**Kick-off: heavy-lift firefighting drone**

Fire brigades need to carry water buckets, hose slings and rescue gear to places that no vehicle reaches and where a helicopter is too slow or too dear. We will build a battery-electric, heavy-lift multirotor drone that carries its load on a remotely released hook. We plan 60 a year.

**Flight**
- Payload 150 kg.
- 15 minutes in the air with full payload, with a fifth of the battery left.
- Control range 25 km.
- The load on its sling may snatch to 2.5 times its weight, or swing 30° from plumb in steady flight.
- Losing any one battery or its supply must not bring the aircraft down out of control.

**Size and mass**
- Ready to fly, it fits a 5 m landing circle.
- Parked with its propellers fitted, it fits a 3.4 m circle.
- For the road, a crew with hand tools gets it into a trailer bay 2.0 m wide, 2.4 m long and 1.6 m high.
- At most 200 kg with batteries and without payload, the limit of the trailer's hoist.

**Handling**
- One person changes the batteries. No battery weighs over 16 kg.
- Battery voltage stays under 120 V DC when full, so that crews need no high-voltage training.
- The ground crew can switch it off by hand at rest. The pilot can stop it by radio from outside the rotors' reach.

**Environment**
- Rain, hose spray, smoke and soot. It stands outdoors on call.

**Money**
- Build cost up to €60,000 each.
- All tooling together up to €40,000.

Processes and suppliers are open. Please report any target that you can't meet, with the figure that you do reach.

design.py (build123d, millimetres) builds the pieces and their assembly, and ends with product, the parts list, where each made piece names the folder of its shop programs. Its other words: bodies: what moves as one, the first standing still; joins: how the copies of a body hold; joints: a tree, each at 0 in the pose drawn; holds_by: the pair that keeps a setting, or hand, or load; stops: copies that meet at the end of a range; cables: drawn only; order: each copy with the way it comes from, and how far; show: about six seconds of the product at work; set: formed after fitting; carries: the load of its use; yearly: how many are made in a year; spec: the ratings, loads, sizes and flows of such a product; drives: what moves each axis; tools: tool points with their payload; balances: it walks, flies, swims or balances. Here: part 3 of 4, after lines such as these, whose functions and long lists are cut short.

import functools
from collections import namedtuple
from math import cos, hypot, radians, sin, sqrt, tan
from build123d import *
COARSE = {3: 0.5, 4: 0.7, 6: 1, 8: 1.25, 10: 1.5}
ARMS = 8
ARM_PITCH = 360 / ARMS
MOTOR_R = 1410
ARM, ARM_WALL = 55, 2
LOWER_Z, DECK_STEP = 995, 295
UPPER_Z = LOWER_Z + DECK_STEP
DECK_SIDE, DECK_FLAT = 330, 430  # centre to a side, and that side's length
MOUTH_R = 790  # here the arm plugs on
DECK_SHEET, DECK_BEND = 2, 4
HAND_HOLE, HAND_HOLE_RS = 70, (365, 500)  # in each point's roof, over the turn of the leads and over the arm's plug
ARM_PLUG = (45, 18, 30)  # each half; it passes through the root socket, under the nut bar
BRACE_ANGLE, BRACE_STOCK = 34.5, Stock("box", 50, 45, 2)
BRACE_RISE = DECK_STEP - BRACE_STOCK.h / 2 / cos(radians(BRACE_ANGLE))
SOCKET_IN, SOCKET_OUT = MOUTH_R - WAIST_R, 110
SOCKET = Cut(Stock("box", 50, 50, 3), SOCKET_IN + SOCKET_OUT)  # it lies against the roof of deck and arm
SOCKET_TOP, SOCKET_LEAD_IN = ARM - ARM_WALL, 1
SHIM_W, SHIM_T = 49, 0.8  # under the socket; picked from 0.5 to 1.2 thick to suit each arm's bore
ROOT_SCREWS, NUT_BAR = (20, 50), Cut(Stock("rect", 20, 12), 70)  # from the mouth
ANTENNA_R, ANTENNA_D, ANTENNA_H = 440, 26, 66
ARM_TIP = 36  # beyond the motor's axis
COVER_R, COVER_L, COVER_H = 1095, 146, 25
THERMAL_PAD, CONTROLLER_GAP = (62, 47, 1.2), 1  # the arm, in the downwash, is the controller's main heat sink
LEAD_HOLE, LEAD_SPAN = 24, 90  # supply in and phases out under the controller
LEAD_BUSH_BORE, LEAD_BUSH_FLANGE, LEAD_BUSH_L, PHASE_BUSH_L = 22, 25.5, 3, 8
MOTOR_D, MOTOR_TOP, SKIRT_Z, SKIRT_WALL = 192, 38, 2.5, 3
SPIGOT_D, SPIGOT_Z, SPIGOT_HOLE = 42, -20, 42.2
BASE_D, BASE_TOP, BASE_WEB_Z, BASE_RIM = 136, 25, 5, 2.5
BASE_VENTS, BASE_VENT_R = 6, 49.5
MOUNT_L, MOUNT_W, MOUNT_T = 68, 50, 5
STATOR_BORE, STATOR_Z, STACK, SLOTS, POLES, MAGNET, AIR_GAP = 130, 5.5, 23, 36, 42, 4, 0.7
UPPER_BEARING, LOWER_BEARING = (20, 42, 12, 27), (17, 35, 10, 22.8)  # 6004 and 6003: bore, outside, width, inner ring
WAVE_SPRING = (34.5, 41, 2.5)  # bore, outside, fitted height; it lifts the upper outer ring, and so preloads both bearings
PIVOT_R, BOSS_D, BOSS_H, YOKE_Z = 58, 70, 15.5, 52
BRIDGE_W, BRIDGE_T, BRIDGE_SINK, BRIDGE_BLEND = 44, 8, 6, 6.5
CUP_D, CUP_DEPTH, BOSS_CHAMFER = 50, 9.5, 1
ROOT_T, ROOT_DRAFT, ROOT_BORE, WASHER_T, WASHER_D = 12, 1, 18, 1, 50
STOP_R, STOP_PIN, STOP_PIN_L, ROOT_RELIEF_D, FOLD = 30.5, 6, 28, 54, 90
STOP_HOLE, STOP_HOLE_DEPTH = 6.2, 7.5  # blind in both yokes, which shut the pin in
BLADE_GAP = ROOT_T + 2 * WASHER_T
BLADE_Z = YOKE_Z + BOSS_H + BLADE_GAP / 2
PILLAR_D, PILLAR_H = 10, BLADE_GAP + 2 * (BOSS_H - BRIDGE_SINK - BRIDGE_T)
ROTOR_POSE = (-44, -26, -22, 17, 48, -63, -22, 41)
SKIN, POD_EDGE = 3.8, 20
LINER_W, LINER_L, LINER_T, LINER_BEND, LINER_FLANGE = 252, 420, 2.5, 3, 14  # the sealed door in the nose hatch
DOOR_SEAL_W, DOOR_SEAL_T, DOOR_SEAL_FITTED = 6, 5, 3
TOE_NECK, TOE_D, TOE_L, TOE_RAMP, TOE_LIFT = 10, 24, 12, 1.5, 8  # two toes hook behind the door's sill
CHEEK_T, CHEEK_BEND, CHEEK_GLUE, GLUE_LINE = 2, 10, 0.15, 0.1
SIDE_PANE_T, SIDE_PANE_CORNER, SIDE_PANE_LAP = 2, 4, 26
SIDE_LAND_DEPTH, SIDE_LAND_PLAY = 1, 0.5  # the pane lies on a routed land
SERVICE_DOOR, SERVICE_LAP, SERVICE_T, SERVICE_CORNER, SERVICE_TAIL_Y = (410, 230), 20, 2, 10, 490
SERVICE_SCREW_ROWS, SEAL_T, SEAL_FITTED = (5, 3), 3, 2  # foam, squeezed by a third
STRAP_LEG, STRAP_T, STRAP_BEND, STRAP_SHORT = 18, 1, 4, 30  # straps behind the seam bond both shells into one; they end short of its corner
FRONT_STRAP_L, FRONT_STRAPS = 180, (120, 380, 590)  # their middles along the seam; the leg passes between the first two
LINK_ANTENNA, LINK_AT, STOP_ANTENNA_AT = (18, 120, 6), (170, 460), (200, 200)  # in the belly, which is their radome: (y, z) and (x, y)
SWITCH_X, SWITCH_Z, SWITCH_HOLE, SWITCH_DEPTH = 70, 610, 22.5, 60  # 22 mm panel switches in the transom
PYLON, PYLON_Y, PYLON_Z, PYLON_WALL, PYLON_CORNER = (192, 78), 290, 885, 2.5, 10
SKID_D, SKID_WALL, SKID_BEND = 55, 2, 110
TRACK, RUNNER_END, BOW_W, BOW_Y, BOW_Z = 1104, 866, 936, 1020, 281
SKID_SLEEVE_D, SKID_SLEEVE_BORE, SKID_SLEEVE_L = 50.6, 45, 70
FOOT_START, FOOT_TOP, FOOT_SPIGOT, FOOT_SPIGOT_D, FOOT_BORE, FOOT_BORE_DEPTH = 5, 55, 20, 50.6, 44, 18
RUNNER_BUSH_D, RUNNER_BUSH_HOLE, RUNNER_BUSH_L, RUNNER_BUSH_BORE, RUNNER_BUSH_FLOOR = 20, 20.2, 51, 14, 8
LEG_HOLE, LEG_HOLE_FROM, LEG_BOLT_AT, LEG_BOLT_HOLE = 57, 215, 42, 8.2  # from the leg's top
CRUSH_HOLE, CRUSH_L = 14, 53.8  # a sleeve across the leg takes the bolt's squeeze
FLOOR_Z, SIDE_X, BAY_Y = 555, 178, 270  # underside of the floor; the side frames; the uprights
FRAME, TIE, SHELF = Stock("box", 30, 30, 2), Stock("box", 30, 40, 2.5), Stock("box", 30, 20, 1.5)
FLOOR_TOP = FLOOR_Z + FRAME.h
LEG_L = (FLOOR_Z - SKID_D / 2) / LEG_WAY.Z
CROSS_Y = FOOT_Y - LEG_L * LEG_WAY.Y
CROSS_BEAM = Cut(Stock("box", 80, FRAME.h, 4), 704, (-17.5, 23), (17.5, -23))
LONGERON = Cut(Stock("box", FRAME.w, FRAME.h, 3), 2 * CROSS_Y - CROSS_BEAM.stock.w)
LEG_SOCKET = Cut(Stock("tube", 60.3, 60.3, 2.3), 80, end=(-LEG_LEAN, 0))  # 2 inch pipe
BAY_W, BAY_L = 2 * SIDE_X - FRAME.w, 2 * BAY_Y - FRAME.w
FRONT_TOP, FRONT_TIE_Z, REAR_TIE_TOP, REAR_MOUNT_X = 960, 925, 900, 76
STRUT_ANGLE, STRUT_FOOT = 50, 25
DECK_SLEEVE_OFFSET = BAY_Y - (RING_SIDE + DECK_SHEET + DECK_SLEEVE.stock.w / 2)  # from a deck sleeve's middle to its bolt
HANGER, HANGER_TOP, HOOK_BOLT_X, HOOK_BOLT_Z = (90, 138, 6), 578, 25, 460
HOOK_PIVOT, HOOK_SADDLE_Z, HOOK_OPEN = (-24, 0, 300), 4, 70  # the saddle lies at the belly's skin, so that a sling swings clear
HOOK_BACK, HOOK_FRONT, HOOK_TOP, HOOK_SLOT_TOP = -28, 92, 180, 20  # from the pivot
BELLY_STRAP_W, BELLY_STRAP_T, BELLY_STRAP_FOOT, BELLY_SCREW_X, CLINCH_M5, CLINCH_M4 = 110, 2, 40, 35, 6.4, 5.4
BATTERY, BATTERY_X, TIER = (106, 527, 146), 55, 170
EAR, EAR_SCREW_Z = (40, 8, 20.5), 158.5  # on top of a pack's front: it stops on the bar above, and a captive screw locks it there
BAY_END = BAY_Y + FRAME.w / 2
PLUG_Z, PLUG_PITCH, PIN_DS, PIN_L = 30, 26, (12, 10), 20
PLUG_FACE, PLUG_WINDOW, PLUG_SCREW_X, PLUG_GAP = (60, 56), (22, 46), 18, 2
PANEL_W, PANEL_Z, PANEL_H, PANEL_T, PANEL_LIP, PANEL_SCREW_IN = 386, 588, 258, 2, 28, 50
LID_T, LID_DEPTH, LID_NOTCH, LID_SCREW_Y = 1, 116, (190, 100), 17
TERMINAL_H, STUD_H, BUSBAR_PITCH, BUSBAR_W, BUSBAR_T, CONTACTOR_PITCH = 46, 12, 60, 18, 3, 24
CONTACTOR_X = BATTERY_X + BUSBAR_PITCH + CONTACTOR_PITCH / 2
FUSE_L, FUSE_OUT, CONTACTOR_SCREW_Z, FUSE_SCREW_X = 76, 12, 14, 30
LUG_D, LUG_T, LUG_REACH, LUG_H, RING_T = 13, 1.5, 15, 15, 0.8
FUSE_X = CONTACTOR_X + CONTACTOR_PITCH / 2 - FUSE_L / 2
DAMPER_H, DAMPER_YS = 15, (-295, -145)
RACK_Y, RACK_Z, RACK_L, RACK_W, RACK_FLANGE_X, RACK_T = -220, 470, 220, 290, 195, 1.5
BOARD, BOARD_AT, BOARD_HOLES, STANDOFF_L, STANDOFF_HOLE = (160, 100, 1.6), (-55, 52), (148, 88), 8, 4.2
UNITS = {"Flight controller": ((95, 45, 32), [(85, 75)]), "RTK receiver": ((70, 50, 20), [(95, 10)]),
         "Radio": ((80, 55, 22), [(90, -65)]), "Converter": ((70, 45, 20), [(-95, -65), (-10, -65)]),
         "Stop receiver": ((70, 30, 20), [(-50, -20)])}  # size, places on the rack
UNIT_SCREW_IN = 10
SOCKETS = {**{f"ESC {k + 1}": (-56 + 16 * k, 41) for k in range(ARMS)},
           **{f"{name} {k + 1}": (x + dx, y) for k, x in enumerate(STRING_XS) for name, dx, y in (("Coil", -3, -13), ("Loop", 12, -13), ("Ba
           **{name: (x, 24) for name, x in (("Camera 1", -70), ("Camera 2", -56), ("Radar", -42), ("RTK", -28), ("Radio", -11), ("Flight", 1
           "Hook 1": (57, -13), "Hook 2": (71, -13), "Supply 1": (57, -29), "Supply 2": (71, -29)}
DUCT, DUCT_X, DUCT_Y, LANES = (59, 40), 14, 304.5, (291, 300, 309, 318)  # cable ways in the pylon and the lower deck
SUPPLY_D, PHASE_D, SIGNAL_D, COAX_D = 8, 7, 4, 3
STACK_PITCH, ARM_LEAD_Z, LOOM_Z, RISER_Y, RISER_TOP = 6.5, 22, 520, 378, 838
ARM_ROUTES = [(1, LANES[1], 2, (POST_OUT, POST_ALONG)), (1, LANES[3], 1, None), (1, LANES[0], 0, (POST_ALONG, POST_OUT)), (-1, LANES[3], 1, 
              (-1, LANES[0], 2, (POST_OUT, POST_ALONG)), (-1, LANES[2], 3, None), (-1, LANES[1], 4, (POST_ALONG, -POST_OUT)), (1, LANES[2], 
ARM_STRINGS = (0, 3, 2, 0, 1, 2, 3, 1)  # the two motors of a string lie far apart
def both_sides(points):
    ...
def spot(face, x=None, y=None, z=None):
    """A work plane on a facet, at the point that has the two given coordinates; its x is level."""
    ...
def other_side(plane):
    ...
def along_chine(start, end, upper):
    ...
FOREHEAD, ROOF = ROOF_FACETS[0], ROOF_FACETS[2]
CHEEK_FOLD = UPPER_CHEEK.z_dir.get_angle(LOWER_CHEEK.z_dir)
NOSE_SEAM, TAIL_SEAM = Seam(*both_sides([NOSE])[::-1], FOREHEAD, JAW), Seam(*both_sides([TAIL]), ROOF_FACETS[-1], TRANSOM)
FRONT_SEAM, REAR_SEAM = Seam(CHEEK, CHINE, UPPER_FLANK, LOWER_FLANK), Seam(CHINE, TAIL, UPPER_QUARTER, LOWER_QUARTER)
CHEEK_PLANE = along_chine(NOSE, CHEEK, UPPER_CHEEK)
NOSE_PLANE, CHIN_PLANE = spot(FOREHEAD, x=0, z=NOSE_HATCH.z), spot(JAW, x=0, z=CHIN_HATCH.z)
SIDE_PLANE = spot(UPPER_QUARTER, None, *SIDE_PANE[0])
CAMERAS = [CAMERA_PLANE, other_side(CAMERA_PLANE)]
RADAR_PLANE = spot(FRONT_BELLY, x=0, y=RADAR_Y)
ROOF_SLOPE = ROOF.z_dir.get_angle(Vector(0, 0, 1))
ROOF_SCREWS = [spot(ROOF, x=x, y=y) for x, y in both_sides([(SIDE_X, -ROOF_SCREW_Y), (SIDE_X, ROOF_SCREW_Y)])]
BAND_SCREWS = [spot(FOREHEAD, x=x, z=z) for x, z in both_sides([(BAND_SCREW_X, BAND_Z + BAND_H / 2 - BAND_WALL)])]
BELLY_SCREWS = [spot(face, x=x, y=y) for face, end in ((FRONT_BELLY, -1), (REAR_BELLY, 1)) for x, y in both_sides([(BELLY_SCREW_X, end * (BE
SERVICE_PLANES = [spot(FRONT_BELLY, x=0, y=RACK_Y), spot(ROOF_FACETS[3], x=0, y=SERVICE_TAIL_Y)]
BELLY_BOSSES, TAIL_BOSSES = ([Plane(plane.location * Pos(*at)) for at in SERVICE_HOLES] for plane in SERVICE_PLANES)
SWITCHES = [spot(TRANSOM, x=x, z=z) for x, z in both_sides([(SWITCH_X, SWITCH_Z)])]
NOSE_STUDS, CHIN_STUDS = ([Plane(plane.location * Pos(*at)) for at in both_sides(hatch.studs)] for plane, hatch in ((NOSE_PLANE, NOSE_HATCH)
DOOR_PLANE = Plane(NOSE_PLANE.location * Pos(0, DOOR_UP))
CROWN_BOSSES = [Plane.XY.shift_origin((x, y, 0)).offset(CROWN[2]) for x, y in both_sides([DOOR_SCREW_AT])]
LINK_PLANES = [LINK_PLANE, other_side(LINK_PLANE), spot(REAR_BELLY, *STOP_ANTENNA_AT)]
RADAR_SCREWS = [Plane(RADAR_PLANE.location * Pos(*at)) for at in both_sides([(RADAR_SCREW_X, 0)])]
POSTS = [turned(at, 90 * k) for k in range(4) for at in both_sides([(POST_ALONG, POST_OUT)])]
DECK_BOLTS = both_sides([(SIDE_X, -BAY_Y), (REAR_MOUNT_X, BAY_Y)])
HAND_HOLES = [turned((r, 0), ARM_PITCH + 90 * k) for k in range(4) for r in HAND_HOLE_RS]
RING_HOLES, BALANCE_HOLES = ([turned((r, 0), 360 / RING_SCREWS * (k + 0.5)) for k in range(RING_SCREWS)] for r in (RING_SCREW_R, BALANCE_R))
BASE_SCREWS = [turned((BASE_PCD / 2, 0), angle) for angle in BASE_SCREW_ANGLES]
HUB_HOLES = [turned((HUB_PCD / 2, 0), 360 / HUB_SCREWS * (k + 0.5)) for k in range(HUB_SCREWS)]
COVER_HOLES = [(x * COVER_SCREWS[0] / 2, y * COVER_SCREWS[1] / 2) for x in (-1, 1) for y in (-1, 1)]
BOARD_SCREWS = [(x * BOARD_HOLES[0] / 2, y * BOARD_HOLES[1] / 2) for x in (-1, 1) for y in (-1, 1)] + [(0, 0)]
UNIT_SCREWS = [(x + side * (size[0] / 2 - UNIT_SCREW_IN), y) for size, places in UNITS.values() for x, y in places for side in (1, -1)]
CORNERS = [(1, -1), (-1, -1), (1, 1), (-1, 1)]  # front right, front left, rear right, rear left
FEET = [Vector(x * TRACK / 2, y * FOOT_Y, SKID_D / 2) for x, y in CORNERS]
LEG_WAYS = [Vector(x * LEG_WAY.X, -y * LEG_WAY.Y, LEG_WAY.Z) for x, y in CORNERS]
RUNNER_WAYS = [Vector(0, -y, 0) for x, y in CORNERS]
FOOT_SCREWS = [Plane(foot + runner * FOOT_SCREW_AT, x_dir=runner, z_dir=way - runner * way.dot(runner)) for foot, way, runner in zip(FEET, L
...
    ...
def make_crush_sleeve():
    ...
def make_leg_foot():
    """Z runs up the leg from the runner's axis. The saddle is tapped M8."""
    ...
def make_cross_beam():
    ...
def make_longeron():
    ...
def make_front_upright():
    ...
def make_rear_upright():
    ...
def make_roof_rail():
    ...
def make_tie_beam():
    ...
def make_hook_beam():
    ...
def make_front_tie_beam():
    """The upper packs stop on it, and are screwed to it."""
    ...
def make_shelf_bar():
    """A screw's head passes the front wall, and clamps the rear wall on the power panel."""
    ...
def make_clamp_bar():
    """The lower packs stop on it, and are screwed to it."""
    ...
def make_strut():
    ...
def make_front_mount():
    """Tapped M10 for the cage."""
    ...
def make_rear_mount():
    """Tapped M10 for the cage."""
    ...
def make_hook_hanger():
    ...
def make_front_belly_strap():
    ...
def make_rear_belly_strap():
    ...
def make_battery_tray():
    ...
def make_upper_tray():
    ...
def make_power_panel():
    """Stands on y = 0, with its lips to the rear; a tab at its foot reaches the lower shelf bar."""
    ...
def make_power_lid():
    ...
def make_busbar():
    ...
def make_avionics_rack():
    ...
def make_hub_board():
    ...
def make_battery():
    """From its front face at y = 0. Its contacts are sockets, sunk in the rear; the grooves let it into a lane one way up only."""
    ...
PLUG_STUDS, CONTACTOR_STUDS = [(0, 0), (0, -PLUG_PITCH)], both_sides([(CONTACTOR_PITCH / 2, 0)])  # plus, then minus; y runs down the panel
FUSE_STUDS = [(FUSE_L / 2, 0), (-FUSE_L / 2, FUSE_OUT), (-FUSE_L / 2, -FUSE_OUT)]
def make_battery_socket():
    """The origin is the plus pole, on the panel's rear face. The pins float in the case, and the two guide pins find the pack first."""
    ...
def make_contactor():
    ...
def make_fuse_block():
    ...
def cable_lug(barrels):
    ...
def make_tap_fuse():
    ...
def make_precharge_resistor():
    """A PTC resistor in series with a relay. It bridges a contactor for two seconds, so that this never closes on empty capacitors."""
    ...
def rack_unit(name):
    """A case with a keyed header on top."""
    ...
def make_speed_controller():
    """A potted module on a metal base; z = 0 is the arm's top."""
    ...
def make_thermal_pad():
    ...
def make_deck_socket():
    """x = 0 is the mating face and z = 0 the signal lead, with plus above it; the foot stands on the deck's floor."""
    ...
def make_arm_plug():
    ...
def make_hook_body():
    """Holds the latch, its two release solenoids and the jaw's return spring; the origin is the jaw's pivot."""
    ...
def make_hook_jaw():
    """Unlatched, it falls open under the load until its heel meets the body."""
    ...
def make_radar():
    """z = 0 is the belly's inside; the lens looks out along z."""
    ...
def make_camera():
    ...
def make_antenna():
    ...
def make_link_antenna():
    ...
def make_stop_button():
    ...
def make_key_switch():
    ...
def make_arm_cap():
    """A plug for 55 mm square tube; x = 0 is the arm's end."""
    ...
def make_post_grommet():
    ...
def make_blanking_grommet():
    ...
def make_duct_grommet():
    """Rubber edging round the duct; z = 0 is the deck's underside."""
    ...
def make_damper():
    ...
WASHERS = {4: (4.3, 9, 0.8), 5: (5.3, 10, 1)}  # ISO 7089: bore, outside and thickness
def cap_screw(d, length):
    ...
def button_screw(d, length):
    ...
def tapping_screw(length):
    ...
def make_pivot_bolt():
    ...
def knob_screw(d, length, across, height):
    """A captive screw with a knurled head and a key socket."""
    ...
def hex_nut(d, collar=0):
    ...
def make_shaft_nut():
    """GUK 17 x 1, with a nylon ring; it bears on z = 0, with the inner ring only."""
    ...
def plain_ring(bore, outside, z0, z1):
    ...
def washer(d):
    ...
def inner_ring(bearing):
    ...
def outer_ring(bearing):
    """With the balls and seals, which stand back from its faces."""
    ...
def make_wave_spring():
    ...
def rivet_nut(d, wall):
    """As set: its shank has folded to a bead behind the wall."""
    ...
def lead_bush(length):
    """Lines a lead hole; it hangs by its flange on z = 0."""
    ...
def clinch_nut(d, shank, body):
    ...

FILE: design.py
def make_stop_pin():
    return lathe_part(sleeve_profile(STOP_PIN, 0, STOP_PIN_L))


# ---------------------------------------------------------------- Where the copies stand
def within(frames, *places):
    return [frame * place for frame in frames for place in places]


def on(planes, height=0, inward=False):
    return [plane.location * Pos(0, 0, height) * (FLIP if inward else HERE) for plane in planes]


def raised(z, points=((0, 0),), turn=Location()):
    return [Pos(x, y, z) * turn for x, y in points]


def both_flanks(plane, thickness, height):
    """A flat piece on the right flank, and the same piece turned over on the left."""
    return [plane.location * Pos(0, 0, height), other_side(plane).location * Pos(0, 0, height + thickness) * Rot(0, 180, 0)]


def behind_seam(seam, middles=None, both=False):
    """Places along a seam, at the fold of its strap; with both, the left flank's too."""
    depth, chine = SKIN + STRAP_T, along_chine(seam.start, seam.end, seam.upper)
    planes = [Plane(chine.location * Pos(s, depth * tan(radians(seam_fold(seam) / 2)), -depth)) for s in middles or [seam_length(seam) / 2]]
    return on(planes + [other_side(plane) for plane in planes if both])


def on_panel(x, z, side=1):
    return Plane((x, BAY_END + PANEL_T, z), x_dir=(side, 0, 0), z_dir=(0, 1, 0))


HERE, FLIP, UPRIGHT, LENGTHWISE, TO_NOSE = Location(), Rot(180, 0, 0), Rot(0, -90, 0), Rot(0, 0, 90), Rot(90, 0, 0)
QUARTERS, HALVES = [Rot(0, 0, 90 * k) for k in range(4)], [HERE, Rot(0, 0, 180)]
DECKS = [Pos(0, 0, LOWER_Z), Pos(0, 0, UPPER_Z) * Rot(0, 0, ARM_PITCH)]
ARM_FRAMES = [Pos(0, 0, LOWER_Z if k % 2 else UPPER_Z) * Rot(0, 0, k * ARM_PITCH) for k in range(ARMS)]
MOTORS, COVERS = within(ARM_FRAMES, Pos(MOTOR_R, 0, ARM)), within(ARM_FRAMES, Pos(COVER_R, 0, ARM))
ROTORS = [Pos(motor.position) * Rot(0, 0, angle) for motor, angle in zip(MOTORS, ROTOR_POSE)]
PIVOTS = [within([rotor * half for half in HALVES], Pos(PIVOT_R, 0, BLADE_Z)) for rotor in ROTORS]
ALL_PIVOTS = sum(PIVOTS, [])
PIVOT_GRIP = BLADE_GAP / 2 + BOSS_H - CUP_DEPTH
LEGS = [Plane(foot, x_dir=way, z_dir=way.cross(Vector(0, 0, 1))).location for foot, way in zip(FEET, LEG_WAYS)]
LEG_BOLTS = [leg * Pos(LEG_L - LEG_BOLT_AT, 0, 0) * (HERE if x * y > 0 else FLIP) for leg, (x, y) in zip(LEGS, CORNERS)]
SIDES = (SIDE_X, -SIDE_X)
RAIL_Z = spot(ROOF.offset(-SKIN - FRAME.h / 2), x=0, y=-BAY_L / 2).origin.Z
PACK_NUTS = [Pos(side * BATTERY_X, -BAY_END, z - PLUG_Z + EAR_SCREW_Z) * TO_NOSE for side, z, _ in STRINGS]
HOOK_BOLTS = [Pos(x, 0, HOOK_BOLT_Z) * TO_NOSE for x in (HOOK_BOLT_X, -HOOK_BOLT_X)]
PLUGS = [on_panel(side * BATTERY_X, z).location for side, z, _ in STRINGS]
CONTACTORS = [on_panel(side * CONTACTOR_X, z, side).location for side, z, _ in STRINGS]
FUSES = [on_panel(side * FUSE_X, z + way * BUSBAR_PITCH, side).location for side, z, way in STRINGS]
PLUS_LUGS = [within([fuse], *raised(TERMINAL_H, FUSE_STUDS[1:], LENGTHWISE)) for fuse in FUSES]
MINUS_LUGS = [within([plug * Pos(*PLUG_STUDS[1], TERMINAL_H) * LENGTHWISE], *HALVES) for plug in PLUGS]
TAP_FUSES = [plug * Pos(*PLUG_STUDS[0], TERMINAL_H + BUSBAR_T) * Rot(0, 0, 90 * side) for plug, (side, _, _) in zip(PLUGS[:2], STRINGS)]
PRECHARGES = [place * Pos(0, 0, TERMINAL_H + BUSBAR_T) * HALVES[side * way < 0] for place, (side, _, way) in zip(CONTACTORS, STRINGS)]
ARM_PLUGS = within(ARM_FRAMES, Pos(HAND_HOLE_RS[1], 0, ARM_LEAD_Z))
LINED_POSTS = [(side * post[0], post[1]) for side, _, _, post in ARM_ROUTES if post]
LID_SCREWS = [Plane((side * PANEL_W / 2, BAY_END + LID_SCREW_Y, z), z_dir=(side, 0, 0)) for side in (1, -1) for z in LID_HEIGHTS]
DAMPERS = raised(FLOOR_Z, both_sides([(SIDE_X, y) for y in DAMPER_YS]))
ON_GLUE = Pos(0, -CHEEK_GLUE * tan(radians(CHEEK_FOLD / 2)), CHEEK_GLUE)
RACK = Pos(0, RACK_Y, RACK_Z)
HUB_BOARD = RACK * Pos(*BOARD_AT, STANDOFF_L)
ANTENNAS = raised(UPPER_Z + ARM, both_sides([(ANTENNA_R, 0)]))

PLACES = {
    # Rotor frame
    "Lower deck floor": DECKS[:1], "Lower deck roof": within(DECKS[:1], Pos(0, 0, ARM - DECK_SHEET)),
    "Upper deck floor": DECKS[1:], "Upper deck roof": within(DECKS[1:], Pos(0, 0, ARM - DECK_SHEET)),
    "Outer wall": within(within(DECKS, *QUARTERS), Pos(0, 0, DECK_SHEET)),
    "Inner wall": within(within(DECKS, *QUARTERS), Pos(0, 0, DECK_SHEET)),
    "Deck sleeve": [Pos(x, y, LOWER_Z + DECK_SHEET) * HALVES[y < 0] * Pos(0, -DECK_SLEEVE_OFFSET) * UPRIGHT for x, y in DECK_BOLTS],
    "Root socket": within(ARM_FRAMES, Pos(MOUTH_R - SOCKET_IN, 0, SOCKET_TOP - SOCKET.stock.h / 2)),
    "Nut bar": within(ARM_FRAMES, Pos(MOUTH_R, 0, SOCKET_TOP - SOCKET.stock.wall - NUT_BAR.stock.h / 2)),
    "Root shim": within(ARM_FRAMES, Pos(MOUTH_R, 0, SOCKET_TOP - SOCKET.stock.h - SHIM_T)),
    "Duct grommet": [Pos(0, DUCT_Y, LOWER_Z)],
    "Post grommet": raised(LOWER_Z + ARM - DECK_SHEET, LINED_POSTS, FLIP) + raised(UPPER_Z + DECK_SHEET, LINED_POSTS),
    "Blanking grommet": within(DECKS, *raised(ARM, HAND_HOLES)),
    "Deck socket": ARM_PLUGS, "Arm plug": ARM_PLUGS,
    "Post": raised(LOWER_Z + ARM, POSTS, Rot(0, 0, 45) * UPRIGHT),
    "Brace": [frame * Pos(DECK_SIDE, 0, ARM / 2) * (HERE if k % 2 else FLIP) * Pos(0, 0, ARM / 2 + BRACE_RISE) * Rot(0, BRACE_ANGLE, 0) for k, frame in enumerate(ARM_FRAMES)],
    "Cage bolt": raised(LOWER_Z + ARM, DECK_BOLTS),
    "Antenna": ANTENNAS, "Antenna nut": ANTENNAS,
    # Arms
    "Arm": within(ARM_FRAMES, Pos(MOUTH_R, 0, ARM / 2)),
    "Arm cap": within(ARM_FRAMES, Pos(MOTOR_R + ARM_TIP, 0, ARM / 2)),
    "Root screw": within(ARM_FRAMES, *(Pos(MOUTH_R + x, 0, ARM) for x in ROOT_SCREWS)),
    "Controller cover": COVERS, "Speed controller": COVERS, "Thermal pad": COVERS,
    "Cover screw": within(COVERS, *raised(-ARM_WALL, COVER_HOLES, FLIP)),
    "Lead bush": within(COVERS, *raised(0, both_sides([(LEAD_SPAN / 2, 0)]))),
    "Phase bush": within(MOTORS, Pos(-BASE_VENT_R, 0, BASE_WEB_Z)),
    # Motors
    "Motor mount": within(MOTORS, Pos(0, 0, -ARM_WALL - MOUNT_T)),
    "Motor screw": within(MOTORS, *raised(-ARM_WALL - MOUNT_T, BASE_SCREWS, FLIP)),
    "Motor guard": MOTORS, "Motor base": MOTORS, "Stator": MOTORS,
    "Upper outer ring": within(MOTORS, Pos(0, 0, BASE_TOP - UPPER_BEARING[2])), "Upper inner ring": within(ROTORS, Pos(0, 0, BASE_TOP - UPPER_BEARING[2])),
    "Lower outer ring": within(MOTORS, Pos(0, 0, SPIGOT_Z)), "Lower inner ring": within(ROTORS, Pos(0, 0, SPIGOT_Z)),
    "Wave spring": within(MOTORS, Pos(0, 0, BASE_TOP - UPPER_BEARING[2] - WAVE_SPRING[2])),
    "Motor shaft": ROTORS, "Motor bell": ROTORS, "Magnet ring": ROTORS,
    "Ring screw": within(ROTORS, *raised(MOTOR_TOP, RING_HOLES)),
    "Shaft nut": within(ROTORS, Pos(0, 0, SPIGOT_Z) * FLIP),
    # Propellers
    "Hub neck": within(ROTORS, Pos(0, 0, MOTOR_TOP)),
    "Nut yoke": within(ROTORS, Pos(0, 0, YOKE_Z)), "Yoke": within(ROTORS, Pos(0, 0, 2 * BLADE_Z - YOKE_Z) * FLIP),
    "Hub pillar": within(ROTORS, *raised(BLADE_Z - PILLAR_H / 2, HUB_HOLES)),
    "Hub screw": within(ROTORS, *raised(BLADE_Z + PILLAR_H / 2 + BRIDGE_T, HUB_HOLES)),
    "Pivot bush": within(ALL_PIVOTS, Pos(0, 0, -BLADE_GAP / 2)),
    "Friction washer": within(ALL_PIVOTS, Pos(0, 0, -BLADE_GAP / 2), Pos(0, 0, ROOT_T / 2)),
    "Pivot bolt": within(ALL_PIVOTS, Pos(0, 0, PIVOT_GRIP)),
    "Pivot nut": within(ALL_PIVOTS, Pos(0, 0, -PIVOT_GRIP) * FLIP),
    "Stop pin": within(ALL_PIVOTS, Pos(-STOP_R, 0, -BLADE_GAP / 2 - STOP_HOLE_DEPTH)),
    "Upper blade": sum(PIVOTS[0::2], []), "Lower blade": sum(PIVOTS[1::2], []),
    # Pod frame
    "Cross beam": within(HALVES, Pos(-CROSS_BEAM.length / 2, -CROSS_Y, FLOOR_Z + FRAME.h / 2)),
    "Longeron": [Pos(x, -LONGERON.length / 2, FLOOR_Z + FRAME.h / 2) * LENGTHWISE for x in SIDES],
    "Front upright": [Pos(x, -BAY_Y, FLOOR_TOP) * UPRIGHT for x in SIDES],
    "Rear upright": [Pos(x, BAY_Y, FLOOR_TOP) * UPRIGHT for x in SIDES],
    "Roof rail": [Pos(x, -BAY_L / 2, RAIL_Z) * LENGTHWISE * Rot(0, ROOF_SLOPE, 0) for x in SIDES],
    "Strut": [Pos(x, end * STRUT_FOOT, FLOOR_TOP) * Rot(0, 0, end * 90) * Rot(0, -STRUT_ANGLE, 0) for x in SIDES for end in (-1, 1)],
    "Front tie beam": [Pos(-BAY_W / 2, -BAY_Y, FRONT_TIE_Z)],
    "Tie beam": [Pos(-BAY_W / 2, BAY_Y, REAR_TIE_TOP - TIE.h / 2)],
    "Hook beam": [Pos(-BAY_W / 2, 0, FLOOR_Z + FRAME.h / 2)],
    "Shelf bar": [Pos(-BAY_W / 2, y, z) for y, z in ((-BAY_Y, SHELF_Z), (BAY_Y, SHELF_Z), (BAY_Y, SHELF_Z + TIER))],
    "Clamp bar": [Pos(-BAY_W / 2, -BAY_Y, SHELF_Z + TIER)],
    "Front mount": raised(FRONT_TOP, DECK_BOLTS[:2], LENGTHWISE * UPRIGHT),
    "Rear mount": raised(REAR_TIE_TOP, DECK_BOLTS[2:], UPRIGHT),
    "Leg socket": within(LEGS, Pos(LEG_L - LEG_SOCKET.length, 0, 0)),
    "Hook hanger": [Pos(0, y, HOOK_BOLT_Z) * TO_NOSE for y in (-TIE.w / 2, TIE.w / 2 + HANGER[2])],
    "Front belly strap": [HERE], "Rear belly strap": [HERE],
    "Belly nut": on(BELLY_SCREWS, -SKIN - BELLY_STRAP_T, inward=True), "Belly washer": on(BELLY_SCREWS), "Belly screw": on(BELLY_SCREWS, WASHERS[5][2]),
    "Battery tray": raised(FLOOR_TOP, both_sides([(BATTERY_X, 0)])), "Upper tray": raised(FLOOR_TOP + TIER, both_sides([(BATTERY_X, 0)])),
    # Skid and legs
    "Skid bow": HALVES,
    "Skid sleeve": within(HALVES, Pos(TRACK / 2, SKID_SLEEVE_L / 2, SKID_D / 2) * TO_NOSE),
    "Runner bush": on(FOOT_SCREWS, -RUNNER_BUSH_L / 2),
    "Foot screw": on(FOOT_SCREWS, RUNNER_BUSH_L / 2 - RUNNER_BUSH_FLOOR, inward=True),
    "Leg foot": [Plane(foot, x_dir=runner - way * runner.dot(way), z_dir=way).location for foot, way, runner in zip(FEET, LEG_WAYS, RUNNER_WAYS)],
    "Leg": within(LEGS, Pos(FOOT_TOP, 0, 0)),
    "Crush sleeve": within(LEG_BOLTS, Pos(0, 0, -CRUSH_L / 2)),
    "Leg bolt": within(LEG_BOLTS, Pos(0, 0, LEG_SOCKET.stock.w / 2)),
    "Leg nut": within(LEG_BOLTS, FLIP * Pos(0, 0, LEG_SOCKET.stock.w / 2)),
    # Pod skin
    "Top shell": [HERE], "Belly shell": [HERE], "Nose band": [HERE], "Pylon": [HERE],
    "Roof nut": on(ROOF_SCREWS, -SKIN), "Roof washer": on(ROOF_SCREWS), "Roof screw": on(ROOF_SCREWS, WASHERS[4][2]),
    "Band screw": on(BAND_SCREWS, -SKIN, inward=True),
    "Nose seam strap": behind_seam(NOSE_SEAM), "Tail seam strap": behind_seam(TAIL_SEAM),
    "Front seam strap": behind_seam(FRONT_SEAM, FRONT_STRAPS, both=True), "Rear seam strap": behind_seam(REAR_SEAM, both=True),
    "Hook well": [HERE], "Link antenna": on(LINK_PLANES, -SKIN),
    "Right cheek": within(on([CHEEK_PLANE]), ON_GLUE), "Left cheek": within(on([other_side(CHEEK_PLANE)]), ON_GLUE),
    "Nose hatch": on([NOSE_PLANE]), "Chin hatch": on([CHIN_PLANE]),
    "Nose stud": on(NOSE_STUDS), "Door liner": on([NOSE_PLANE]), "Door seal": on([DOOR_PLANE], (DOOR_SEAL_FITTED - DOOR_SEAL_T) / 2), "Hatch toe": on(NOSE_STUDS[:2]),
    "Toe screw": on(NOSE_STUDS[:2], DOOR_SEAL_FITTED - TOE_L, inward=True), "Liner screw": on(NOSE_STUDS[2:], DOOR_SEAL_FITTED, inward=True),
    "Door screw": on(CROWN_BOSSES, SEAL_FITTED + LINER_T),
    "Chin stud": on(CHIN_STUDS), "Chin washer": on(CHIN_STUDS, -SKIN, inward=True), "Chin screw": on(CHIN_STUDS, -SKIN - WASHERS[4][2], inward=True),
    "Side pane": both_flanks(SIDE_PLANE, SIDE_PANE_T, GLUE_LINE - SIDE_LAND_DEPTH),
    "Hatch seal": on(SERVICE_PLANES), "Service hatch": on(SERVICE_PLANES, SEAL_FITTED),
    "Hatch boss": on(BELLY_BOSSES + TAIL_BOSSES + CROWN_BOSSES), "Hatch screw": on(BELLY_BOSSES + TAIL_BOSSES, SEAL_FITTED + SERVICE_T),
    "Camera": on(CAMERAS, -SKIN), "Radar": on([RADAR_PLANE], -SKIN), "Radar screw": on(RADAR_SCREWS),
    "Stop button": on(SWITCHES[:1]), "Key switch": on(SWITCHES[1:]), "Switch nut": on(SWITCHES, -SKIN, inward=True),
    # Payload hook
    "Hook body": [Pos(HOOK_PIVOT)], "Hook jaw": [Pos(HOOK_PIVOT)],
    "Hook bolt": within(HOOK_BOLTS, Pos(0, 0, TIE.w / 2 + HANGER[2])), "Hook nut": within(HOOK_BOLTS, FLIP * Pos(0, 0, TIE.w / 2 + HANGER[2])),
    # Batteries and power box
    "Battery": [Pos(side * BATTERY_X, -BAY_END - EAR[1], z - PLUG_Z) for side, z, _ in STRINGS],
    "Clamp nut": PACK_NUTS[:2], "Tie nut": PACK_NUTS[2:], "Pack screw": within(PACK_NUTS, Pos(0, 0, EAR[1])),
    "Power panel": [Pos(0, BAY_END, 0)], "Power lid": [Pos(0, BAY_END, 0)],
    "Panel nut": on((on_panel(*at) for at in PANEL_SCREWS), -PANEL_T), "Panel screw": on(on_panel(*at) for at in PANEL_SCREWS),
    "Shelf nut": on(on_panel(*at) for at in SHELF_SCREWS), "Shelf screw": on((on_panel(*at) for at in SHELF_SCREWS), -PANEL_T - SHELF.wall, inward=True),
    "Battery socket": PLUGS, "Contactor": CONTACTORS, "Fuse block": FUSES,
    "Socket screw": on(on_panel(*at) for at in PLUG_SCREWS),
    "Gear screw": on((on_panel(*at) for at in GEAR_SCREWS), -PANEL_T, inward=True),
    "Busbar": on((on_panel(side * (BATTERY_X + BUSBAR_PITCH / 2), z) for side, z, _ in STRINGS), TERMINAL_H)
    + [on_panel(side * (FUSE_X + FUSE_L / 2), z + way * BUSBAR_PITCH / 2).location * Pos(0, 0, TERMINAL_H) * LENGTHWISE for side, z, way in STRINGS],
    "Cable lug": sum(PLUS_LUGS, []), "Twin lug": [first for first, _ in MINUS_LUGS], "Tap fuse": TAP_FUSES,
    "Precharge resistor": PRECHARGES,
    "Terminal nut": within(TAP_FUSES, Pos(0, 0, RING_T)) + within(PLUGS[2:], *raised(TERMINAL_H + BUSBAR_T, PLUG_STUDS[:1]))
    + within(PLUGS, *raised(TERMINAL_H + 2 * LUG_T, PLUG_STUDS[1:])) + within(CONTACTORS, *raised(TERMINAL_H + BUSBAR_T + RING_T, CONTACTOR_STUDS))
    + within(FUSES, *raised(TERMINAL_H + BUSBAR_T, FUSE_STUDS[:1]), *raised(TERMINAL_H + LUG_T, FUSE_STUDS[1:])),
    "Lid nut": on(LID_SCREWS, inward=True), "Lid screw": on(LID_SCREWS, PANEL_T + LID_T),
    # Avionics
    "Damper nut": within(DAMPERS, FLIP), "Damper": DAMPERS,
    "Rack screw": within(DAMPERS, Pos(0, 0, -DAMPER_H - RACK_T) * FLIP),
    "Avionics rack": [RACK], "Hub board": [HUB_BOARD],
    **{name: within([RACK], *raised(RACK_T, places)) for name, (_, places) in UNITS.items()},
    "Unit screw": within([RACK], *raised(0, UNIT_SCREWS, FLIP)),
    "Standoff": within([HUB_BOARD], *raised(-STANDOFF_L, BOARD_SCREWS)),
    "Board screw": within([HUB_BOARD], *raised(BOARD[2], BOARD_SCREWS)),
}


def placed(name, piece):
    return [place * piece for place in PLACES[name]]


if __name__ == "__main__":
    assembly = Compound(children=[
        *placed("Lower deck floor", make_lower_deck_floor()),  # Lower deck floor
        *placed("Lower deck roof", make_lower_deck_roof()),  # Lower deck roof
        *placed("Upper deck floor", make_upper_deck_floor()),  # Upper deck floor
        *placed("Upper deck roof", make_upper_deck_roof()),  # Upper deck roof
        *placed("Outer wall", make_outer_wall()),  # Outer wall
        *placed("Inner wall", make_inner_wall()),  # Inner wall
        *placed("Deck sleeve", make_deck_sleeve()),  # Deck sleeve
        *placed("Root socket", make_root_socket()),  # Root socket
        *placed("Nut bar", make_nut_bar()),  # Nut bar
        *placed("Root shim", make_root_shim()),  # Root shim
        *placed("Duct grommet", make_duct_grommet()),  # Duct grommet
        *placed("Post grommet", make_post_grommet()),  # Post grommet
        *placed("Blanking grommet", make_blanking_grommet()),  # Blanking grommet
        *placed("Deck socket", make_deck_socket()),  # Deck socket
        *placed("Arm plug", make_arm_plug()),  # Arm plug
        *placed("Post", make_post()),  # Post
        *placed("Brace", make_brace()),  # Brace
        *placed("Cage bolt", cap_screw(10, 80)),  # Cage bolt
        *placed("Antenna", make_antenna()),  # Antenna
        *placed("Antenna nut", rivet_nut(10, DECK_SHEET)),  # Antenna nut
        *placed("Arm", make_arm()),  # Arm
        *placed("Arm cap", make_arm_cap()),  # Arm cap
        *placed("Root screw", button_screw(8, 16)),  # Root screw
        *placed("Controller cover", make_controller_cover()),  # Controller cover
        *placed("Speed controller", make_speed_controller()),  # Speed controller
        *placed("Thermal pad", make_thermal_pad()),  # Thermal pad
        *placed("Cover screw", cap_screw(4, 10)),  # Cover screw
        *placed("Lead bush", lead_bush(LEAD_BUSH_L)),  # Lead bush
        *placed("Phase bush", lead_bush(PHASE_BUSH_L)),  # Phase bush
        *placed("Motor mount", make_motor_mount()),  # Motor mount
        *placed("Motor screw", cap_screw(6, 20)),  # Motor screw
        *placed("Motor guard", make_motor_guard()),  # Motor guard
        *placed("Motor base", make_motor_base()),  # Motor base
        *placed("Stator", make_stator()),  # Stator
        *placed("Upper outer ring", outer_ring(UPPER_BEARING)),  # Upper outer ring
        *placed("Upper inner ring", inner_ring(UPPER_BEARING)),  # Upper inner ring
        *placed("Lower outer ring", outer_ring(LOWER_BEARING)),  # Lower outer ring
        *placed("Lower inner ring", inner_ring(LOWER_BEARING)),  # Lower inner ring
        *placed("Wave spring", make_wave_spring()),  # Wave spring
        *placed("Motor shaft", make_motor_shaft()),  # Motor shaft
        *placed("Motor bell", make_motor_bell()),  # Motor bell
        *placed("Magnet ring", make_magnet_ring()),  # Magnet ring
        *placed("Ring screw", button_screw(3, 8)),  # Ring screw
        *placed("Shaft nut", make_shaft_nut()),  # Shaft nut
        *placed("Hub neck", make_hub_neck()),  # Hub neck
        *placed("Nut yoke", make_nut_yoke()),  # Nut yoke
        *placed("Yoke", make_yoke()),  # Yoke
        *placed("Hub pillar", make_hub_pillar()),  # Hub pillar
        *placed("Hub screw", cap_screw(6, 65)),  # Hub screw
        *placed("Pivot bush", make_pivot_bush()),  # Pivot bush
        *placed("Friction washer", make_friction_washer()),  # Friction washer
        *placed("Pivot bolt", make_pivot_bolt()),  # Pivot bolt
        *placed("Pivot nut", hex_nut(8, collar=2.4)),  # Pivot nut
        *placed("Stop pin", make_stop_pin()),  # Stop pin
        *placed("Upper blade", make_upper_blade()),  # Upper blade
        *placed("Lower blade", make_lower_blade()),  # Lower blade
        *placed("Cross beam", make_cross_beam()),  # Cross beam
        *placed("Longeron", make_longeron()),  # Longeron
        *placed("Front upright", make_front_upright()),  # Front upright
        *placed("Rear upright", make_rear_upright()),  # Rear upright
        *placed("Roof rail", make_roof_rail()),  # Roof rail
        *placed("Strut", make_strut()),  # Strut
        *placed("Front tie beam", make_front_tie_beam()),  # Front tie beam
        *placed("Tie beam", make_tie_beam()),  # Tie beam
        *placed("Hook beam", make_hook_beam()),  # Hook beam
        *placed("Shelf bar", make_shelf_bar()),  # Shelf bar
        *placed("Clamp bar", make_clamp_bar()),  # Clamp bar
        *placed("Front mount", make_front_mount()),  # Front mount
        *placed("Rear mount", make_rear_mount()),  # Rear mount

        *placed("Leg socket", make_leg_socket()),  # Leg socket
        *placed("Hook hanger", make_hook_hanger()),  # Hook hanger
        *placed("Front belly strap", make_front_belly_strap()),  # Front belly strap
        *placed("Rear belly strap", make_rear_belly_strap()),  # Rear belly strap
        *placed("Belly nut", clinch_nut(5, CLINCH_M5, 8.7)),  # Belly nut
        *placed("Belly washer", washer(5)),  # Belly washer
        *placed("Belly screw", button_screw(5, 10)),  # Belly screw
        *placed("Battery tray", make_battery_tray()),  # Battery tray
        *placed("Upper tray", make_upper_tray()),  # Upper tray
        *placed("Skid bow", make_skid_bow()),  # Skid bow
        *placed("Skid sleeve", make_skid_sleeve()),  # Skid sleeve
        *placed("Runner bush", make_runner_bush()),  # Runner bush
        *placed("Foot screw", cap_screw(8, 30)),  # Foot screw
        *placed("Leg foot", make_leg_foot()),  # Leg foot
        *placed("Leg", make_leg()),  # Leg
        *placed("Crush sleeve", make_crush_sleeve()),  # Crush sleeve
        *placed("Leg bolt", cap_screw(8, 75)),  # Leg bolt
        *placed("Leg nut", hex_nut(8, collar=2.4)),  # Leg nut
        *placed("Top shell", make_top_shell()),  # Top shell
        *placed("Belly shell", make_belly_shell()),  # Belly shell
        *placed("Nose band", make_nose_band()),  # Nose band
        *placed("Pylon", make_pylon()),  # Pylon
        *placed("Roof nut", rivet_nut(4, FRAME.wall)),  # Roof nut
        *placed("Roof washer", washer(4)),  # Roof washer
        *placed("Roof screw", button_screw(4, 12)),  # Roof screw
        *placed("Band screw", tapping_screw(16)),  # Band screw
        *placed("Nose seam strap", make_nose_seam_strap()),  # Nose seam strap
        *placed("Tail seam strap", make_tail_seam_strap()),  # Tail seam strap
        *placed("Front seam strap", make_front_seam_strap()),  # Front seam strap
        *placed("Rear seam strap", make_rear_seam_strap()),  # Rear seam strap
        *placed("Hook well", make_hook_well()),  # Hook well
        *placed("Link antenna", make_link_antenna()),  # Link antenna
        *placed("Right cheek", make_right_cheek()),  # Right cheek
        *placed("Left cheek", make_left_cheek()),  # Left cheek
        *placed("Nose hatch", make_nose_hatch()),  # Nose hatch
        *placed("Chin hatch", make_chin_hatch()),  # Chin hatch
        *placed("Nose stud", make_nose_stud()),  # Nose stud
        *placed("Door liner", make_door_liner()),  # Door liner
        *placed("Door seal", make_door_seal()),  # Door seal
        *placed("Hatch toe", make_hatch_toe()),  # Hatch toe
        *placed("Toe screw", button_screw(4, 20)),  # Toe screw
        *placed("Liner screw", button_screw(4, 8)),  # Liner screw
        *placed("Door screw", knob_screw(4, 8, 12, 10)),  # Door screw
        *placed("Chin stud", make_chin_stud()),  # Chin stud
        *placed("Chin washer", washer(4)),  # Chin washer
        *placed("Chin screw", button_screw(4, 10)),  # Chin screw
        *placed("Hatch seal", make_hatch_seal()),  # Hatch seal
        *placed("Side pane", make_side_pane()),  # Side pane
        *placed("Service hatch", make_service_hatch()),  # Service hatch
        *placed("Hatch boss", make_hatch_boss()),  # Hatch boss
        *placed("Hatch screw", button_screw(4, 8)),  # Hatch screw
        *placed("Camera", make_camera()),  # Camera
        *placed("Radar", make_radar()),  # Radar
        *placed("Radar screw", button_screw(4, 12)),  # Radar screw
        *placed("Stop button", make_stop_button()),  # Stop button
        *placed("Key switch", make_key_switch()),  # Key switch
        *placed("Switch nut", hex_nut(22)),  # Switch nut
        *placed("Hook body", make_hook_body()),  # Hook body
        *placed("Hook jaw", make_hook_jaw()),  # Hook jaw
        *placed("Hook bolt", cap_screw(10, 60)),  # Hook bolt
        *placed("Hook nut", hex_nut(10, collar=3)),  # Hook nut
        *placed("Battery", make_battery()),  # Battery
        *placed("Clamp nut", rivet_nut(6, SHELF.wall)),  # Clamp nut
        *placed("Tie nut", rivet_nut(6, TIE.wall)),  # Tie nut
        *placed("Pack screw", knob_screw(6, 20, 16, 20)),  # Pack screw
        *placed("Power panel", make_power_panel()),  # Power panel
        *placed("Power lid", make_power_lid()),  # Power lid
        *placed("Panel nut", rivet_nut(4, FRAME.wall)),  # Panel nut
        *placed("Shelf nut", clinch_nut(4, CLINCH_M4, 7.9)),  # Shelf nut
        *placed("Shelf screw", button_screw(4, 6)),  # Shelf screw
        *placed("Panel screw", cap_screw(4, 10)),  # Panel screw
        *placed("Battery socket", make_battery_socket()),  # Battery socket
        *placed("Contactor", make_contactor()),  # Contactor
        *placed("Fuse block", make_fuse_block()),  # Fuse block
        *placed("Socket screw", cap_screw(4, 10)),  # Socket screw
        *placed("Gear screw", cap_screw(4, 10)),  # Gear screw
        *placed("Busbar", make_busbar()),  # Busbar
        *placed("Cable lug", cable_lug(1)),  # Cable lug
        *placed("Twin lug", cable_lug(2)),  # Twin lug
        *placed("Tap fuse", make_tap_fuse()),  # Tap fuse
        *placed("Precharge resistor", make_precharge_resistor()),  # Precharge resistor
        *placed("Terminal nut", hex_nut(6, collar=1.8)),  # Terminal nut
        *placed("Lid nut", clinch_nut(4, CLINCH_M4, 7.9)),  # Lid nut
        *placed("Lid screw", button_screw(4, 6)),  # Lid screw
        *placed("Damper nut", rivet_nut(4, LONGERON.stock.wall)),  # Damper nut
        *placed("Damper", make_damper()),  # Damper
        *placed("Rack screw", button_screw(4, 8)),  # Rack screw
        *placed("Avionics rack", make_avionics_rack()),  # Avionics rack
        *placed("Hub board", make_hub_board()),  # Hub board
        *placed("Flight controller", rack_unit("Flight controller")),  # Flight controller
        *placed("RTK receiver", rack_unit("RTK receiver")),  # RTK receiver
        *placed("Radio", rack_unit("Radio")),  # Radio
        *placed("Converter", rack_unit("Converter")),  # Converter
        *placed("Stop receiver", rack_unit("Stop receiver")),  # Stop receiver
        *placed("Unit screw", button_screw(4, 8)),  # Unit screw
        *placed("Standoff", plain_ring(3, STANDOFF_HOLE, 0, STANDOFF_L)),  # Standoff
        *placed("Board screw", cap_screw(3, 6)),  # Board screw
    ])


# ---------------------------------------------------------------- Wiring
def at_place(place, *point):
    return (place * Pos(*point)).position


def lead(d, colour, *corners):
    """A cable along straight runs, bent to 3.5 diameters at each corner."""
    corners = [Vector(corner) for corner in corners]
    ways = [(b - a).normalized() for a, b in zip(corners, corners[1:])]
    through = [(corners[0], ways[0])]
    for corner, before, after in zip(corners[1:], ways, ways[1:]):
        back = 3.5 * d * tan(radians(before.get_angle(after) / 2))
        through += [(corner - before * back, before), (corner + after * back, after)] if back > 0.1 else []
    through.append((corners[-1], ways[-1]))
    return {"d": d, "finish": f"{colour} rubber", "through": [["frame", list(point), list(way)] for point, way in through]}


def beside(corners, first, distance):
    """The corners of a wire that keeps its distance from a run; on level runs the wires lie one over the other."""
    ways = [(b - a).normalized() for a, b in zip(corners, corners[1:])]
    stacks = [Vector(first)]
    for before, after in zip(ways, ways[1:]):
        stack = stacks[-1].rotate(Axis((0, 0, 0), before.cross(after)), before.get_angle(after))
        stacks.append(Vector(0, 0, 1 if stack.Z > 0 else -1) if abs(after.Z) < 0.2 else stack)
    stacks = [stacks[0], *stacks, stacks[-1]]
    return [corner + (a + b) * (distance / (1 + a.dot(b))) for corner, a, b in zip(corners, stacks, stacks[1:])]


def to_the_deck(k):
    """From under the pylon, round the lower deck and, for an upper arm, up a post; it ends under the arm's inner hand hole."""
    side, lane, passed, post = ARM_ROUTES[k]
    low, high, corner = LOWER_Z + ARM / 2, UPPER_Z + ARM / 2, (lane + 50) * sqrt(2) - lane
    ring = [(DUCT_X, lane), (corner, lane), (lane, corner), (lane, -corner), (corner, -lane)]
    corners = [(DUCT_X, lane, PYLON_Z - 13), *((x, y, low) for x, y in ring[:passed + 1]), *([(*post, low), (*post, high)] if post else [])]
    return [Vector(side * x, y, z) for x, y, z in corners] + [at_place(ARM_FRAMES[k], HAND_HOLE_RS[0], 0, ARM_LEAD_Z)]


def arm_leads(k):
    """Plus, signal and minus lie one over the other, from the power box to the deck's socket and from the arm's plug to the controller."""
    frame, (side, lane, *_) = ARM_FRAMES[k], ARM_ROUTES[k]
    inlet, outlet = COVER_R - LEAD_SPAN / 2, COVER_R + LEAD_SPAN / 2
    deck = to_the_deck(k) + [at_place(ARM_PLUGS[k], -ARM_PLUG[0], 0, 0)]
    arm = [at_place(ARM_PLUGS[k], ARM_PLUG[0], 0, 0), at_place(frame, inlet, 0, ARM_LEAD_Z), at_place(frame, inlet, 0, ARM + CONTROLLER_GAP)]
    over = lambda run, distance: beside(run[::-1], (0, 0, 1), distance)[::-1]
    cables = [lead(SIGNAL_D, "yellow", *from_board(f"ESC {k + 1}", (-70, -28), (-70, 60), (side * DUCT_X, 200), (side * DUCT_X, lane)), *deck[1:]), lead(SIGNAL_D, "yellow", *arm)]
    for colour, lugs, distance in (("red", PLUS_LUGS, STACK_PITCH), ("black", MINUS_LUGS, -STACK_PITCH)):
        lug, wire = at_place(lugs[ARM_STRINGS[k]][k % 2], 0, LUG_REACH, LUG_H), over(deck, distance)
        riser = (lug.X, RISER_Y, wire[0].Z - 4) if lug.Z > RISER_TOP - 60 else (wire[0].X, RISER_Y, RISER_TOP)
        cables += [lead(SUPPLY_D, colour, lug, (lug.X, RISER_Y, lug.Z), riser, *wire), lead(SUPPLY_D, colour, *beside(arm, (0, 0, 1), distance))]
    for y in (-PHASE_D, 0, PHASE_D):
        path = (outlet, ARM + CONTROLLER_GAP), (outlet, ARM_LEAD_Z), (MOTOR_R - BASE_VENT_R, ARM_LEAD_Z), (MOTOR_R - BASE_VENT_R, ARM + STATOR_Z + STACK)
        cables.append(lead(PHASE_D, "orange", *(at_place(frame, x, 1.05 * y, z) for x, z in path)))
    if k % 4 == 0:
        receiver, coax = unit_top("RTK receiver", x=side * 10), over(deck[:-1] + [at_place(frame, ANTENNA_R, 0, ARM_LEAD_Z)], 2 * STACK_PITCH)
        under = [(receiver.X, receiver.Y, LOOM_Z), (80, 60, LOOM_Z), (coax[0].X, 200, LOOM_Z), (coax[0].X, lane, LOOM_Z)]
        cables.append(lead(COAX_D, "black", receiver, *under, *coax[1:], at_place(frame, ANTENNA_R, 0, ARM - 9)))
    return cables


def unit_top(name, copy=0, x=0):
    return at_place(PLACES[name][copy], x, 0, UNITS[name][0][2])


def from_board(socket, *plan):
    """From a socket of the hub board up to the loom under the floor, and along it."""
    start = at_place(HUB_BOARD, *SOCKETS[socket], BOARD[2])
    return [start] + [Vector(x, y, LOOM_Z) for x, y in ((start.X, start.Y), *plan)]


def string_leads(k):
    """The contactor's coil and auxiliary contact, the precharge relay, the pack's signals, and the loop through stop button and key."""
    (side, z, way), n, y = STRINGS[k], k + 1, BAY_END + 20
    relay, contactor, pack = at_place(PRECHARGES[k], 0, LUG_REACH + 3, LUG_D / 2), side * CONTACTOR_X, at_place(PLUGS[k], side * PLUG_FACE[0] / 2, -25, -42)
    inner, beside_relay, down = relay.X - side * CONTACTOR_PITCH, relay.X - side * (CONTACTOR_PITCH + 15), side * (130 - 5 * way)
    if way > 0:
        to_coil, to_relay = [(contactor, y, LOOM_Z), (contactor, y, z - 23)], [(beside_relay, y, LOOM_Z), (beside_relay, y, relay.Z)]
    else:
        to_coil = [(side * 24, y, LOOM_Z), (side * 24, y, z + 45), (contactor, y, z + 45), (contactor, y, z + 23)]
        to_relay = [(side * 30, y, LOOM_Z), (side * 30, y, z + 52), (beside_relay, y, z + 52), (beside_relay, y, relay.Z)]
    to_relay += [(beside_relay, relay.Y, relay.Z), (inner, relay.Y, relay.Z)]
    stop, key = ([at_place(switch.location, 5 * side, 5 * way, -depth) for depth in (SWITCH_DEPTH + 30, SWITCH_DEPTH)] for switch in SWITCHES)
    return [*(lead(COAX_D, "grey", *from_board(f"Coil {n}", (-90, 60), (climb[0][0], 200)), *climb) for climb in (to_coil, to_relay)),
            lead(SIGNAL_D, "grey", *from_board(f"Battery {n}", (-90, 60), (down, 150), (down, pack.Y)), (down, pack.Y, pack.Z), pack),
            lead(COAX_D, "red", *from_board(f"Loop {n}", (80, -80), (80, stop[0].Y - 60)), *stop), lead(COAX_D, "red", *stop[::-1], *key)]


def pod_leads():
    cables = [cable for k in range(len(STRINGS)) for cable in string_leads(k)]
    for k in range(2):
        for colour, start, x in (("red", at_place(TAP_FUSES[k], 0, LUG_REACH, LUG_H), 15), ("black", at_place(PLUGS[k], *PLUG_STUDS[1], TERMINAL_H + STUD_H), 22)):
            end = unit_top("Converter", k, x)
            down = [(start.X, start.Y + 12, start.Z), (start.X, start.Y + 12, PANEL_Z + 5), (start.X, BAY_END + 20, PANEL_Z + 5), (start.X, BAY_END + 20, LOOM_Z)]
            cables.append(lead(COAX_D, colour, start, *down, (start.X, 200, LOOM_Z), (-100, 60, LOOM_Z), (end.X, end.Y, LOOM_Z), end))
        enable, key = unit_top("Converter", k), [at_place(SWITCHES[1].location, 0, 4 * k - 2, -depth) for depth in (SWITCH_DEPTH + 30, SWITCH_DEPTH)]
        cables.append(lead(COAX_D, "red", enable, (enable.X, enable.Y, LOOM_Z), (-80, -80, LOOM_Z), (-80, key[0].Y - 60, LOOM_Z), *key))
    for socket, end in (("Supply 1", unit_top("Converter", 0, -20)), ("Supply 2", unit_top("Converter", 1, -20)), ("Flight", unit_top("Flight controller", x=-20)),
                        ("Motors", unit_top("Flight controller", x=20)), ("RTK", unit_top("RTK receiver")), ("Radio", unit_top("Radio")), ("Remote", unit_top("Stop receiver"))):
        cables.append(lead(SIGNAL_D, "grey", *from_board(socket, (end.X, end.Y)), end))
    for plane, start in zip(LINK_PLANES, (unit_top("Radio", x=25), unit_top("Radio", x=-25), unit_top("Stop receiver", x=20))):
        back = [plane.offset(-SKIN - LINK_ANTENNA[2] - depth).origin for depth in (30, 0)]
        plan = [(start.X, start.Y), *((x if plane.origin.X > 0 else -x, y) for x, y in ((100, -80), (100, 60), (abs(back[0].X) - 40, back[0].Y)))]
        cables.append(lead(COAX_D, "black", start, *((x, y, LOOM_Z) for x, y in plan), *back))
    for k, camera in enumerate(CAMERAS):
        cables.append(lead(SIGNAL_D, "grey", *from_board(f"Camera {k + 1}", (camera.origin.X / 2, -300), (camera.origin.X / 2, -450), (0.7 * camera.origin.X, -530)),
                           *(camera.offset(-SKIN - depth).origin for depth in (45, 26))))
    cables.append(lead(SIGNAL_D, "grey", *from_board("Radar", (-80, -300), (-80, -440)), *(RADAR_PLANE.offset(-SKIN - depth).origin for depth in (70, 24))))
    for n, y in ((1, -6), (2, 6)):
        hook = Vector(HOOK_PIVOT) + (HOOK_BACK, y, 120)
        cables.append(lead(SIGNAL_D, "grey", *from_board(f"Hook {n}", (-100, y)), (-100, y, hook.Z), hook))
    return cables


# ---------------------------------------------------------------- Parts list and assembly
def copies(name, first=1, last=None):
    return [f"{name}-{n}" for n in range(first, (last or len(PLACES[name])) + 1)]


def share(name, k, among=ARMS):
    """The copies that belong to arm k."""
    each = len(PLACES[name]) // among
    return copies(name, k * each + 1, (k + 1) * each)


def blades(k):
    return share("Lower blade" if k % 2 else "Upper blade", k // 2, ARMS // 2)


def joined(how, first, *others):
    return [[first, other, how] for other in others]


def paired(how, ones, others):
    return [[a, b, how] for a, b in zip(ones, others)]


def put(names, way=(0, 0, 1), travel=100):
    return {"put": [names] if isinstance(names, str) else names, "from": list(way), "travel": travel}


def one_by_one(names, ways, travel=100):
    return [put(name, way, travel) for name, way in zip(names, ways)]


def axially(name, travel=40, sense=1, first=1, last=None):
    """Each copy along its own Z."""
    return [put(f"{name}-{n}", Plane(PLACES[name][n - 1]).z_dir * sense, travel) for n in range(first, (last or len(PLACES[name])) + 1)]


def fed_in(name, clear, detours):
    """Each copy comes by its detour, and then along its own Z."""
    return [{"put": [copy], "path": [list(Plane(place).z_dir * clear), *detour]} for copy, place, detour in zip(copies(name), PLACES[name], detours)]


def group(name, steps, way=(0, 0, 1), travel=100):
    return [{"group": name, "steps": steps}, put(f"@{name}", way, travel)]


def made(material, finish, *names):
    return {name: {"folder": name.lower().replace(" ", "_"), "material": material, "finish": finish} for name in names}


def standard(name, *names):
    return {piece: {"bought": name, "finish": "blackened steel"} for piece in names}


def unit(name, finish, material, grams, *threads):
    return {"bought": name, "finish": finish, "material": material, "grams": grams, **({"threads": sum(threads, [])} if threads else {})}


def thread(d, z0, z1, places=((0, 0),), male=False, pitch=None):
    return [{"male": male, "d": d, "pitch": pitch or COARSE[d], "from": [x, y, z0], "to": [x, y, z1]} for x, y in places]


def studs(places):
    return thread(6, TERMINAL_H, TERMINAL_H + STUD_H, places, male=True)


def rack_taps(name):
    return thread(4, 0, 8, both_sides([(UNITS[name][0][0] / 2 - UNIT_SCREW_IN, 0)]))


UP, DOWN, RIGHT, LEFT, AHEAD, ASTERN = (0, 0, 1), (0, 0, -1), (1, 0, 0), (-1, 0, 0), (0, -1, 0), (0, 1, 0)
BLACK, ANODISED, RED, GREY, BARE = "#1c1c1e paint", "#1c1c1e anodised", "#e01818 plastic", "#28282a plastic", "aluminium"
ROTOR_PARTS = ("Motor shaft", "Upper inner ring", "Lower inner ring", "Shaft nut", "Motor bell", "Magnet ring", "Ring screw", "Hub neck", "Nut yoke", "Yoke", "Hub pillar", "Hub screw",
               "Pivot bush", "Friction washer", "Pivot bolt", "Pivot nut", "Stop pin")
BLADES = [(f"blade {k + 1}{'ab'[j]}", k, j) for k in range(ARMS) for j in range(2)]
HOOK = "latched cargo release hook 400 kg with two release solenoids 12 V 18 W and return spring"
BOSSES = {"belly": copies("Hatch boss", 1, len(BELLY_BOSSES)), "tail": copies("Hatch boss", len(BELLY_BOSSES) + 1, len(BELLY_BOSSES + TAIL_BOSSES)),
          "crown": copies("Hatch boss", len(BELLY_BOSSES + TAIL_BOSSES) + 1)}
STRAPS = [f"{name} seam strap" for name in ("Nose", "Front", "Rear", "Tail")]


def deck_parts(level):
    """Floor, roof, walls and arm numbers of the lower (0) or the upper (1) deck."""
    name = ("Lower", "Upper")[level]
    return f"{name} deck floor-1", f"{name} deck roof-1", share("Outer wall", level, 2), share("Inner wall", level, 2), range(1 - level, ARMS, 2)


def cage_joins():
    joins = joined("weld", "Lower deck floor-1", *copies("Deck sleeve"))
    joins += joined("weld", "Inner wall-3", *copies("Deck sleeve", 1, 2)) + joined("weld", "Inner wall-1", *copies("Deck sleeve", 3))
    for level in (0, 1):
        floor, roof, outer, inner, arms = deck_parts(level)
        for plate in (floor, roof):
            joins += joined("weld", plate, *outer, *inner)
        joins += joined("weld", roof, *(f"Root socket-{k + 1}" for k in arms))
        joins += [[f"Root socket-{k + 1}", outer[k // 2 - level - side], "weld"] for k in arms for side in (0, 1)]
        joins += joined("weld", floor if level else roof, *copies("Post"), *(f"Brace-{k + 1}" for k in arms))
        joins += joined("glue", floor, *(f"Deck socket-{k + 1}" for k in arms))
        joins += joined("snap", roof, *share("Blanking grommet", level, 2)) + joined("snap", floor if level else roof, *share("Post grommet", level, 2))
    for k in range(ARMS):
        joins += joined("weld", f"Brace-{k + 1}", share("Outer wall", k % 2, 2)[k // 2 - 1])
        joins += joined("glue", f"Root socket-{k + 1}", f"Nut bar-{k + 1}", f"Root shim-{k + 1}")
    joins += paired("press", copies("Arm plug"), copies("Deck socket"))
    return joins + joined("snap", "Duct grommet-1", "Lower deck floor-1") + paired("crimp", copies("Antenna nut"), ["Upper deck roof-1"] * 2)


def arm_joins(k):
    n = k + 1
    pairs = [("Arm cap", "Arm", "press"), ("Speed controller", "Controller cover", "glue"), ("Thermal pad", "Arm", "glue"), ("Stator", "Motor base", "glue"),
             ("Phase bush", "Motor base", "glue"), ("Lower outer ring", "Motor base", "press"), ("Upper inner ring", "Motor shaft", "press"), ("Lower inner ring", "Motor shaft", "press")]
    return [[f"{a}-{n}", f"{b}-{n}", how] for a, b, how in pairs] + joined("glue", f"Arm-{n}", *share("Lead bush", k))
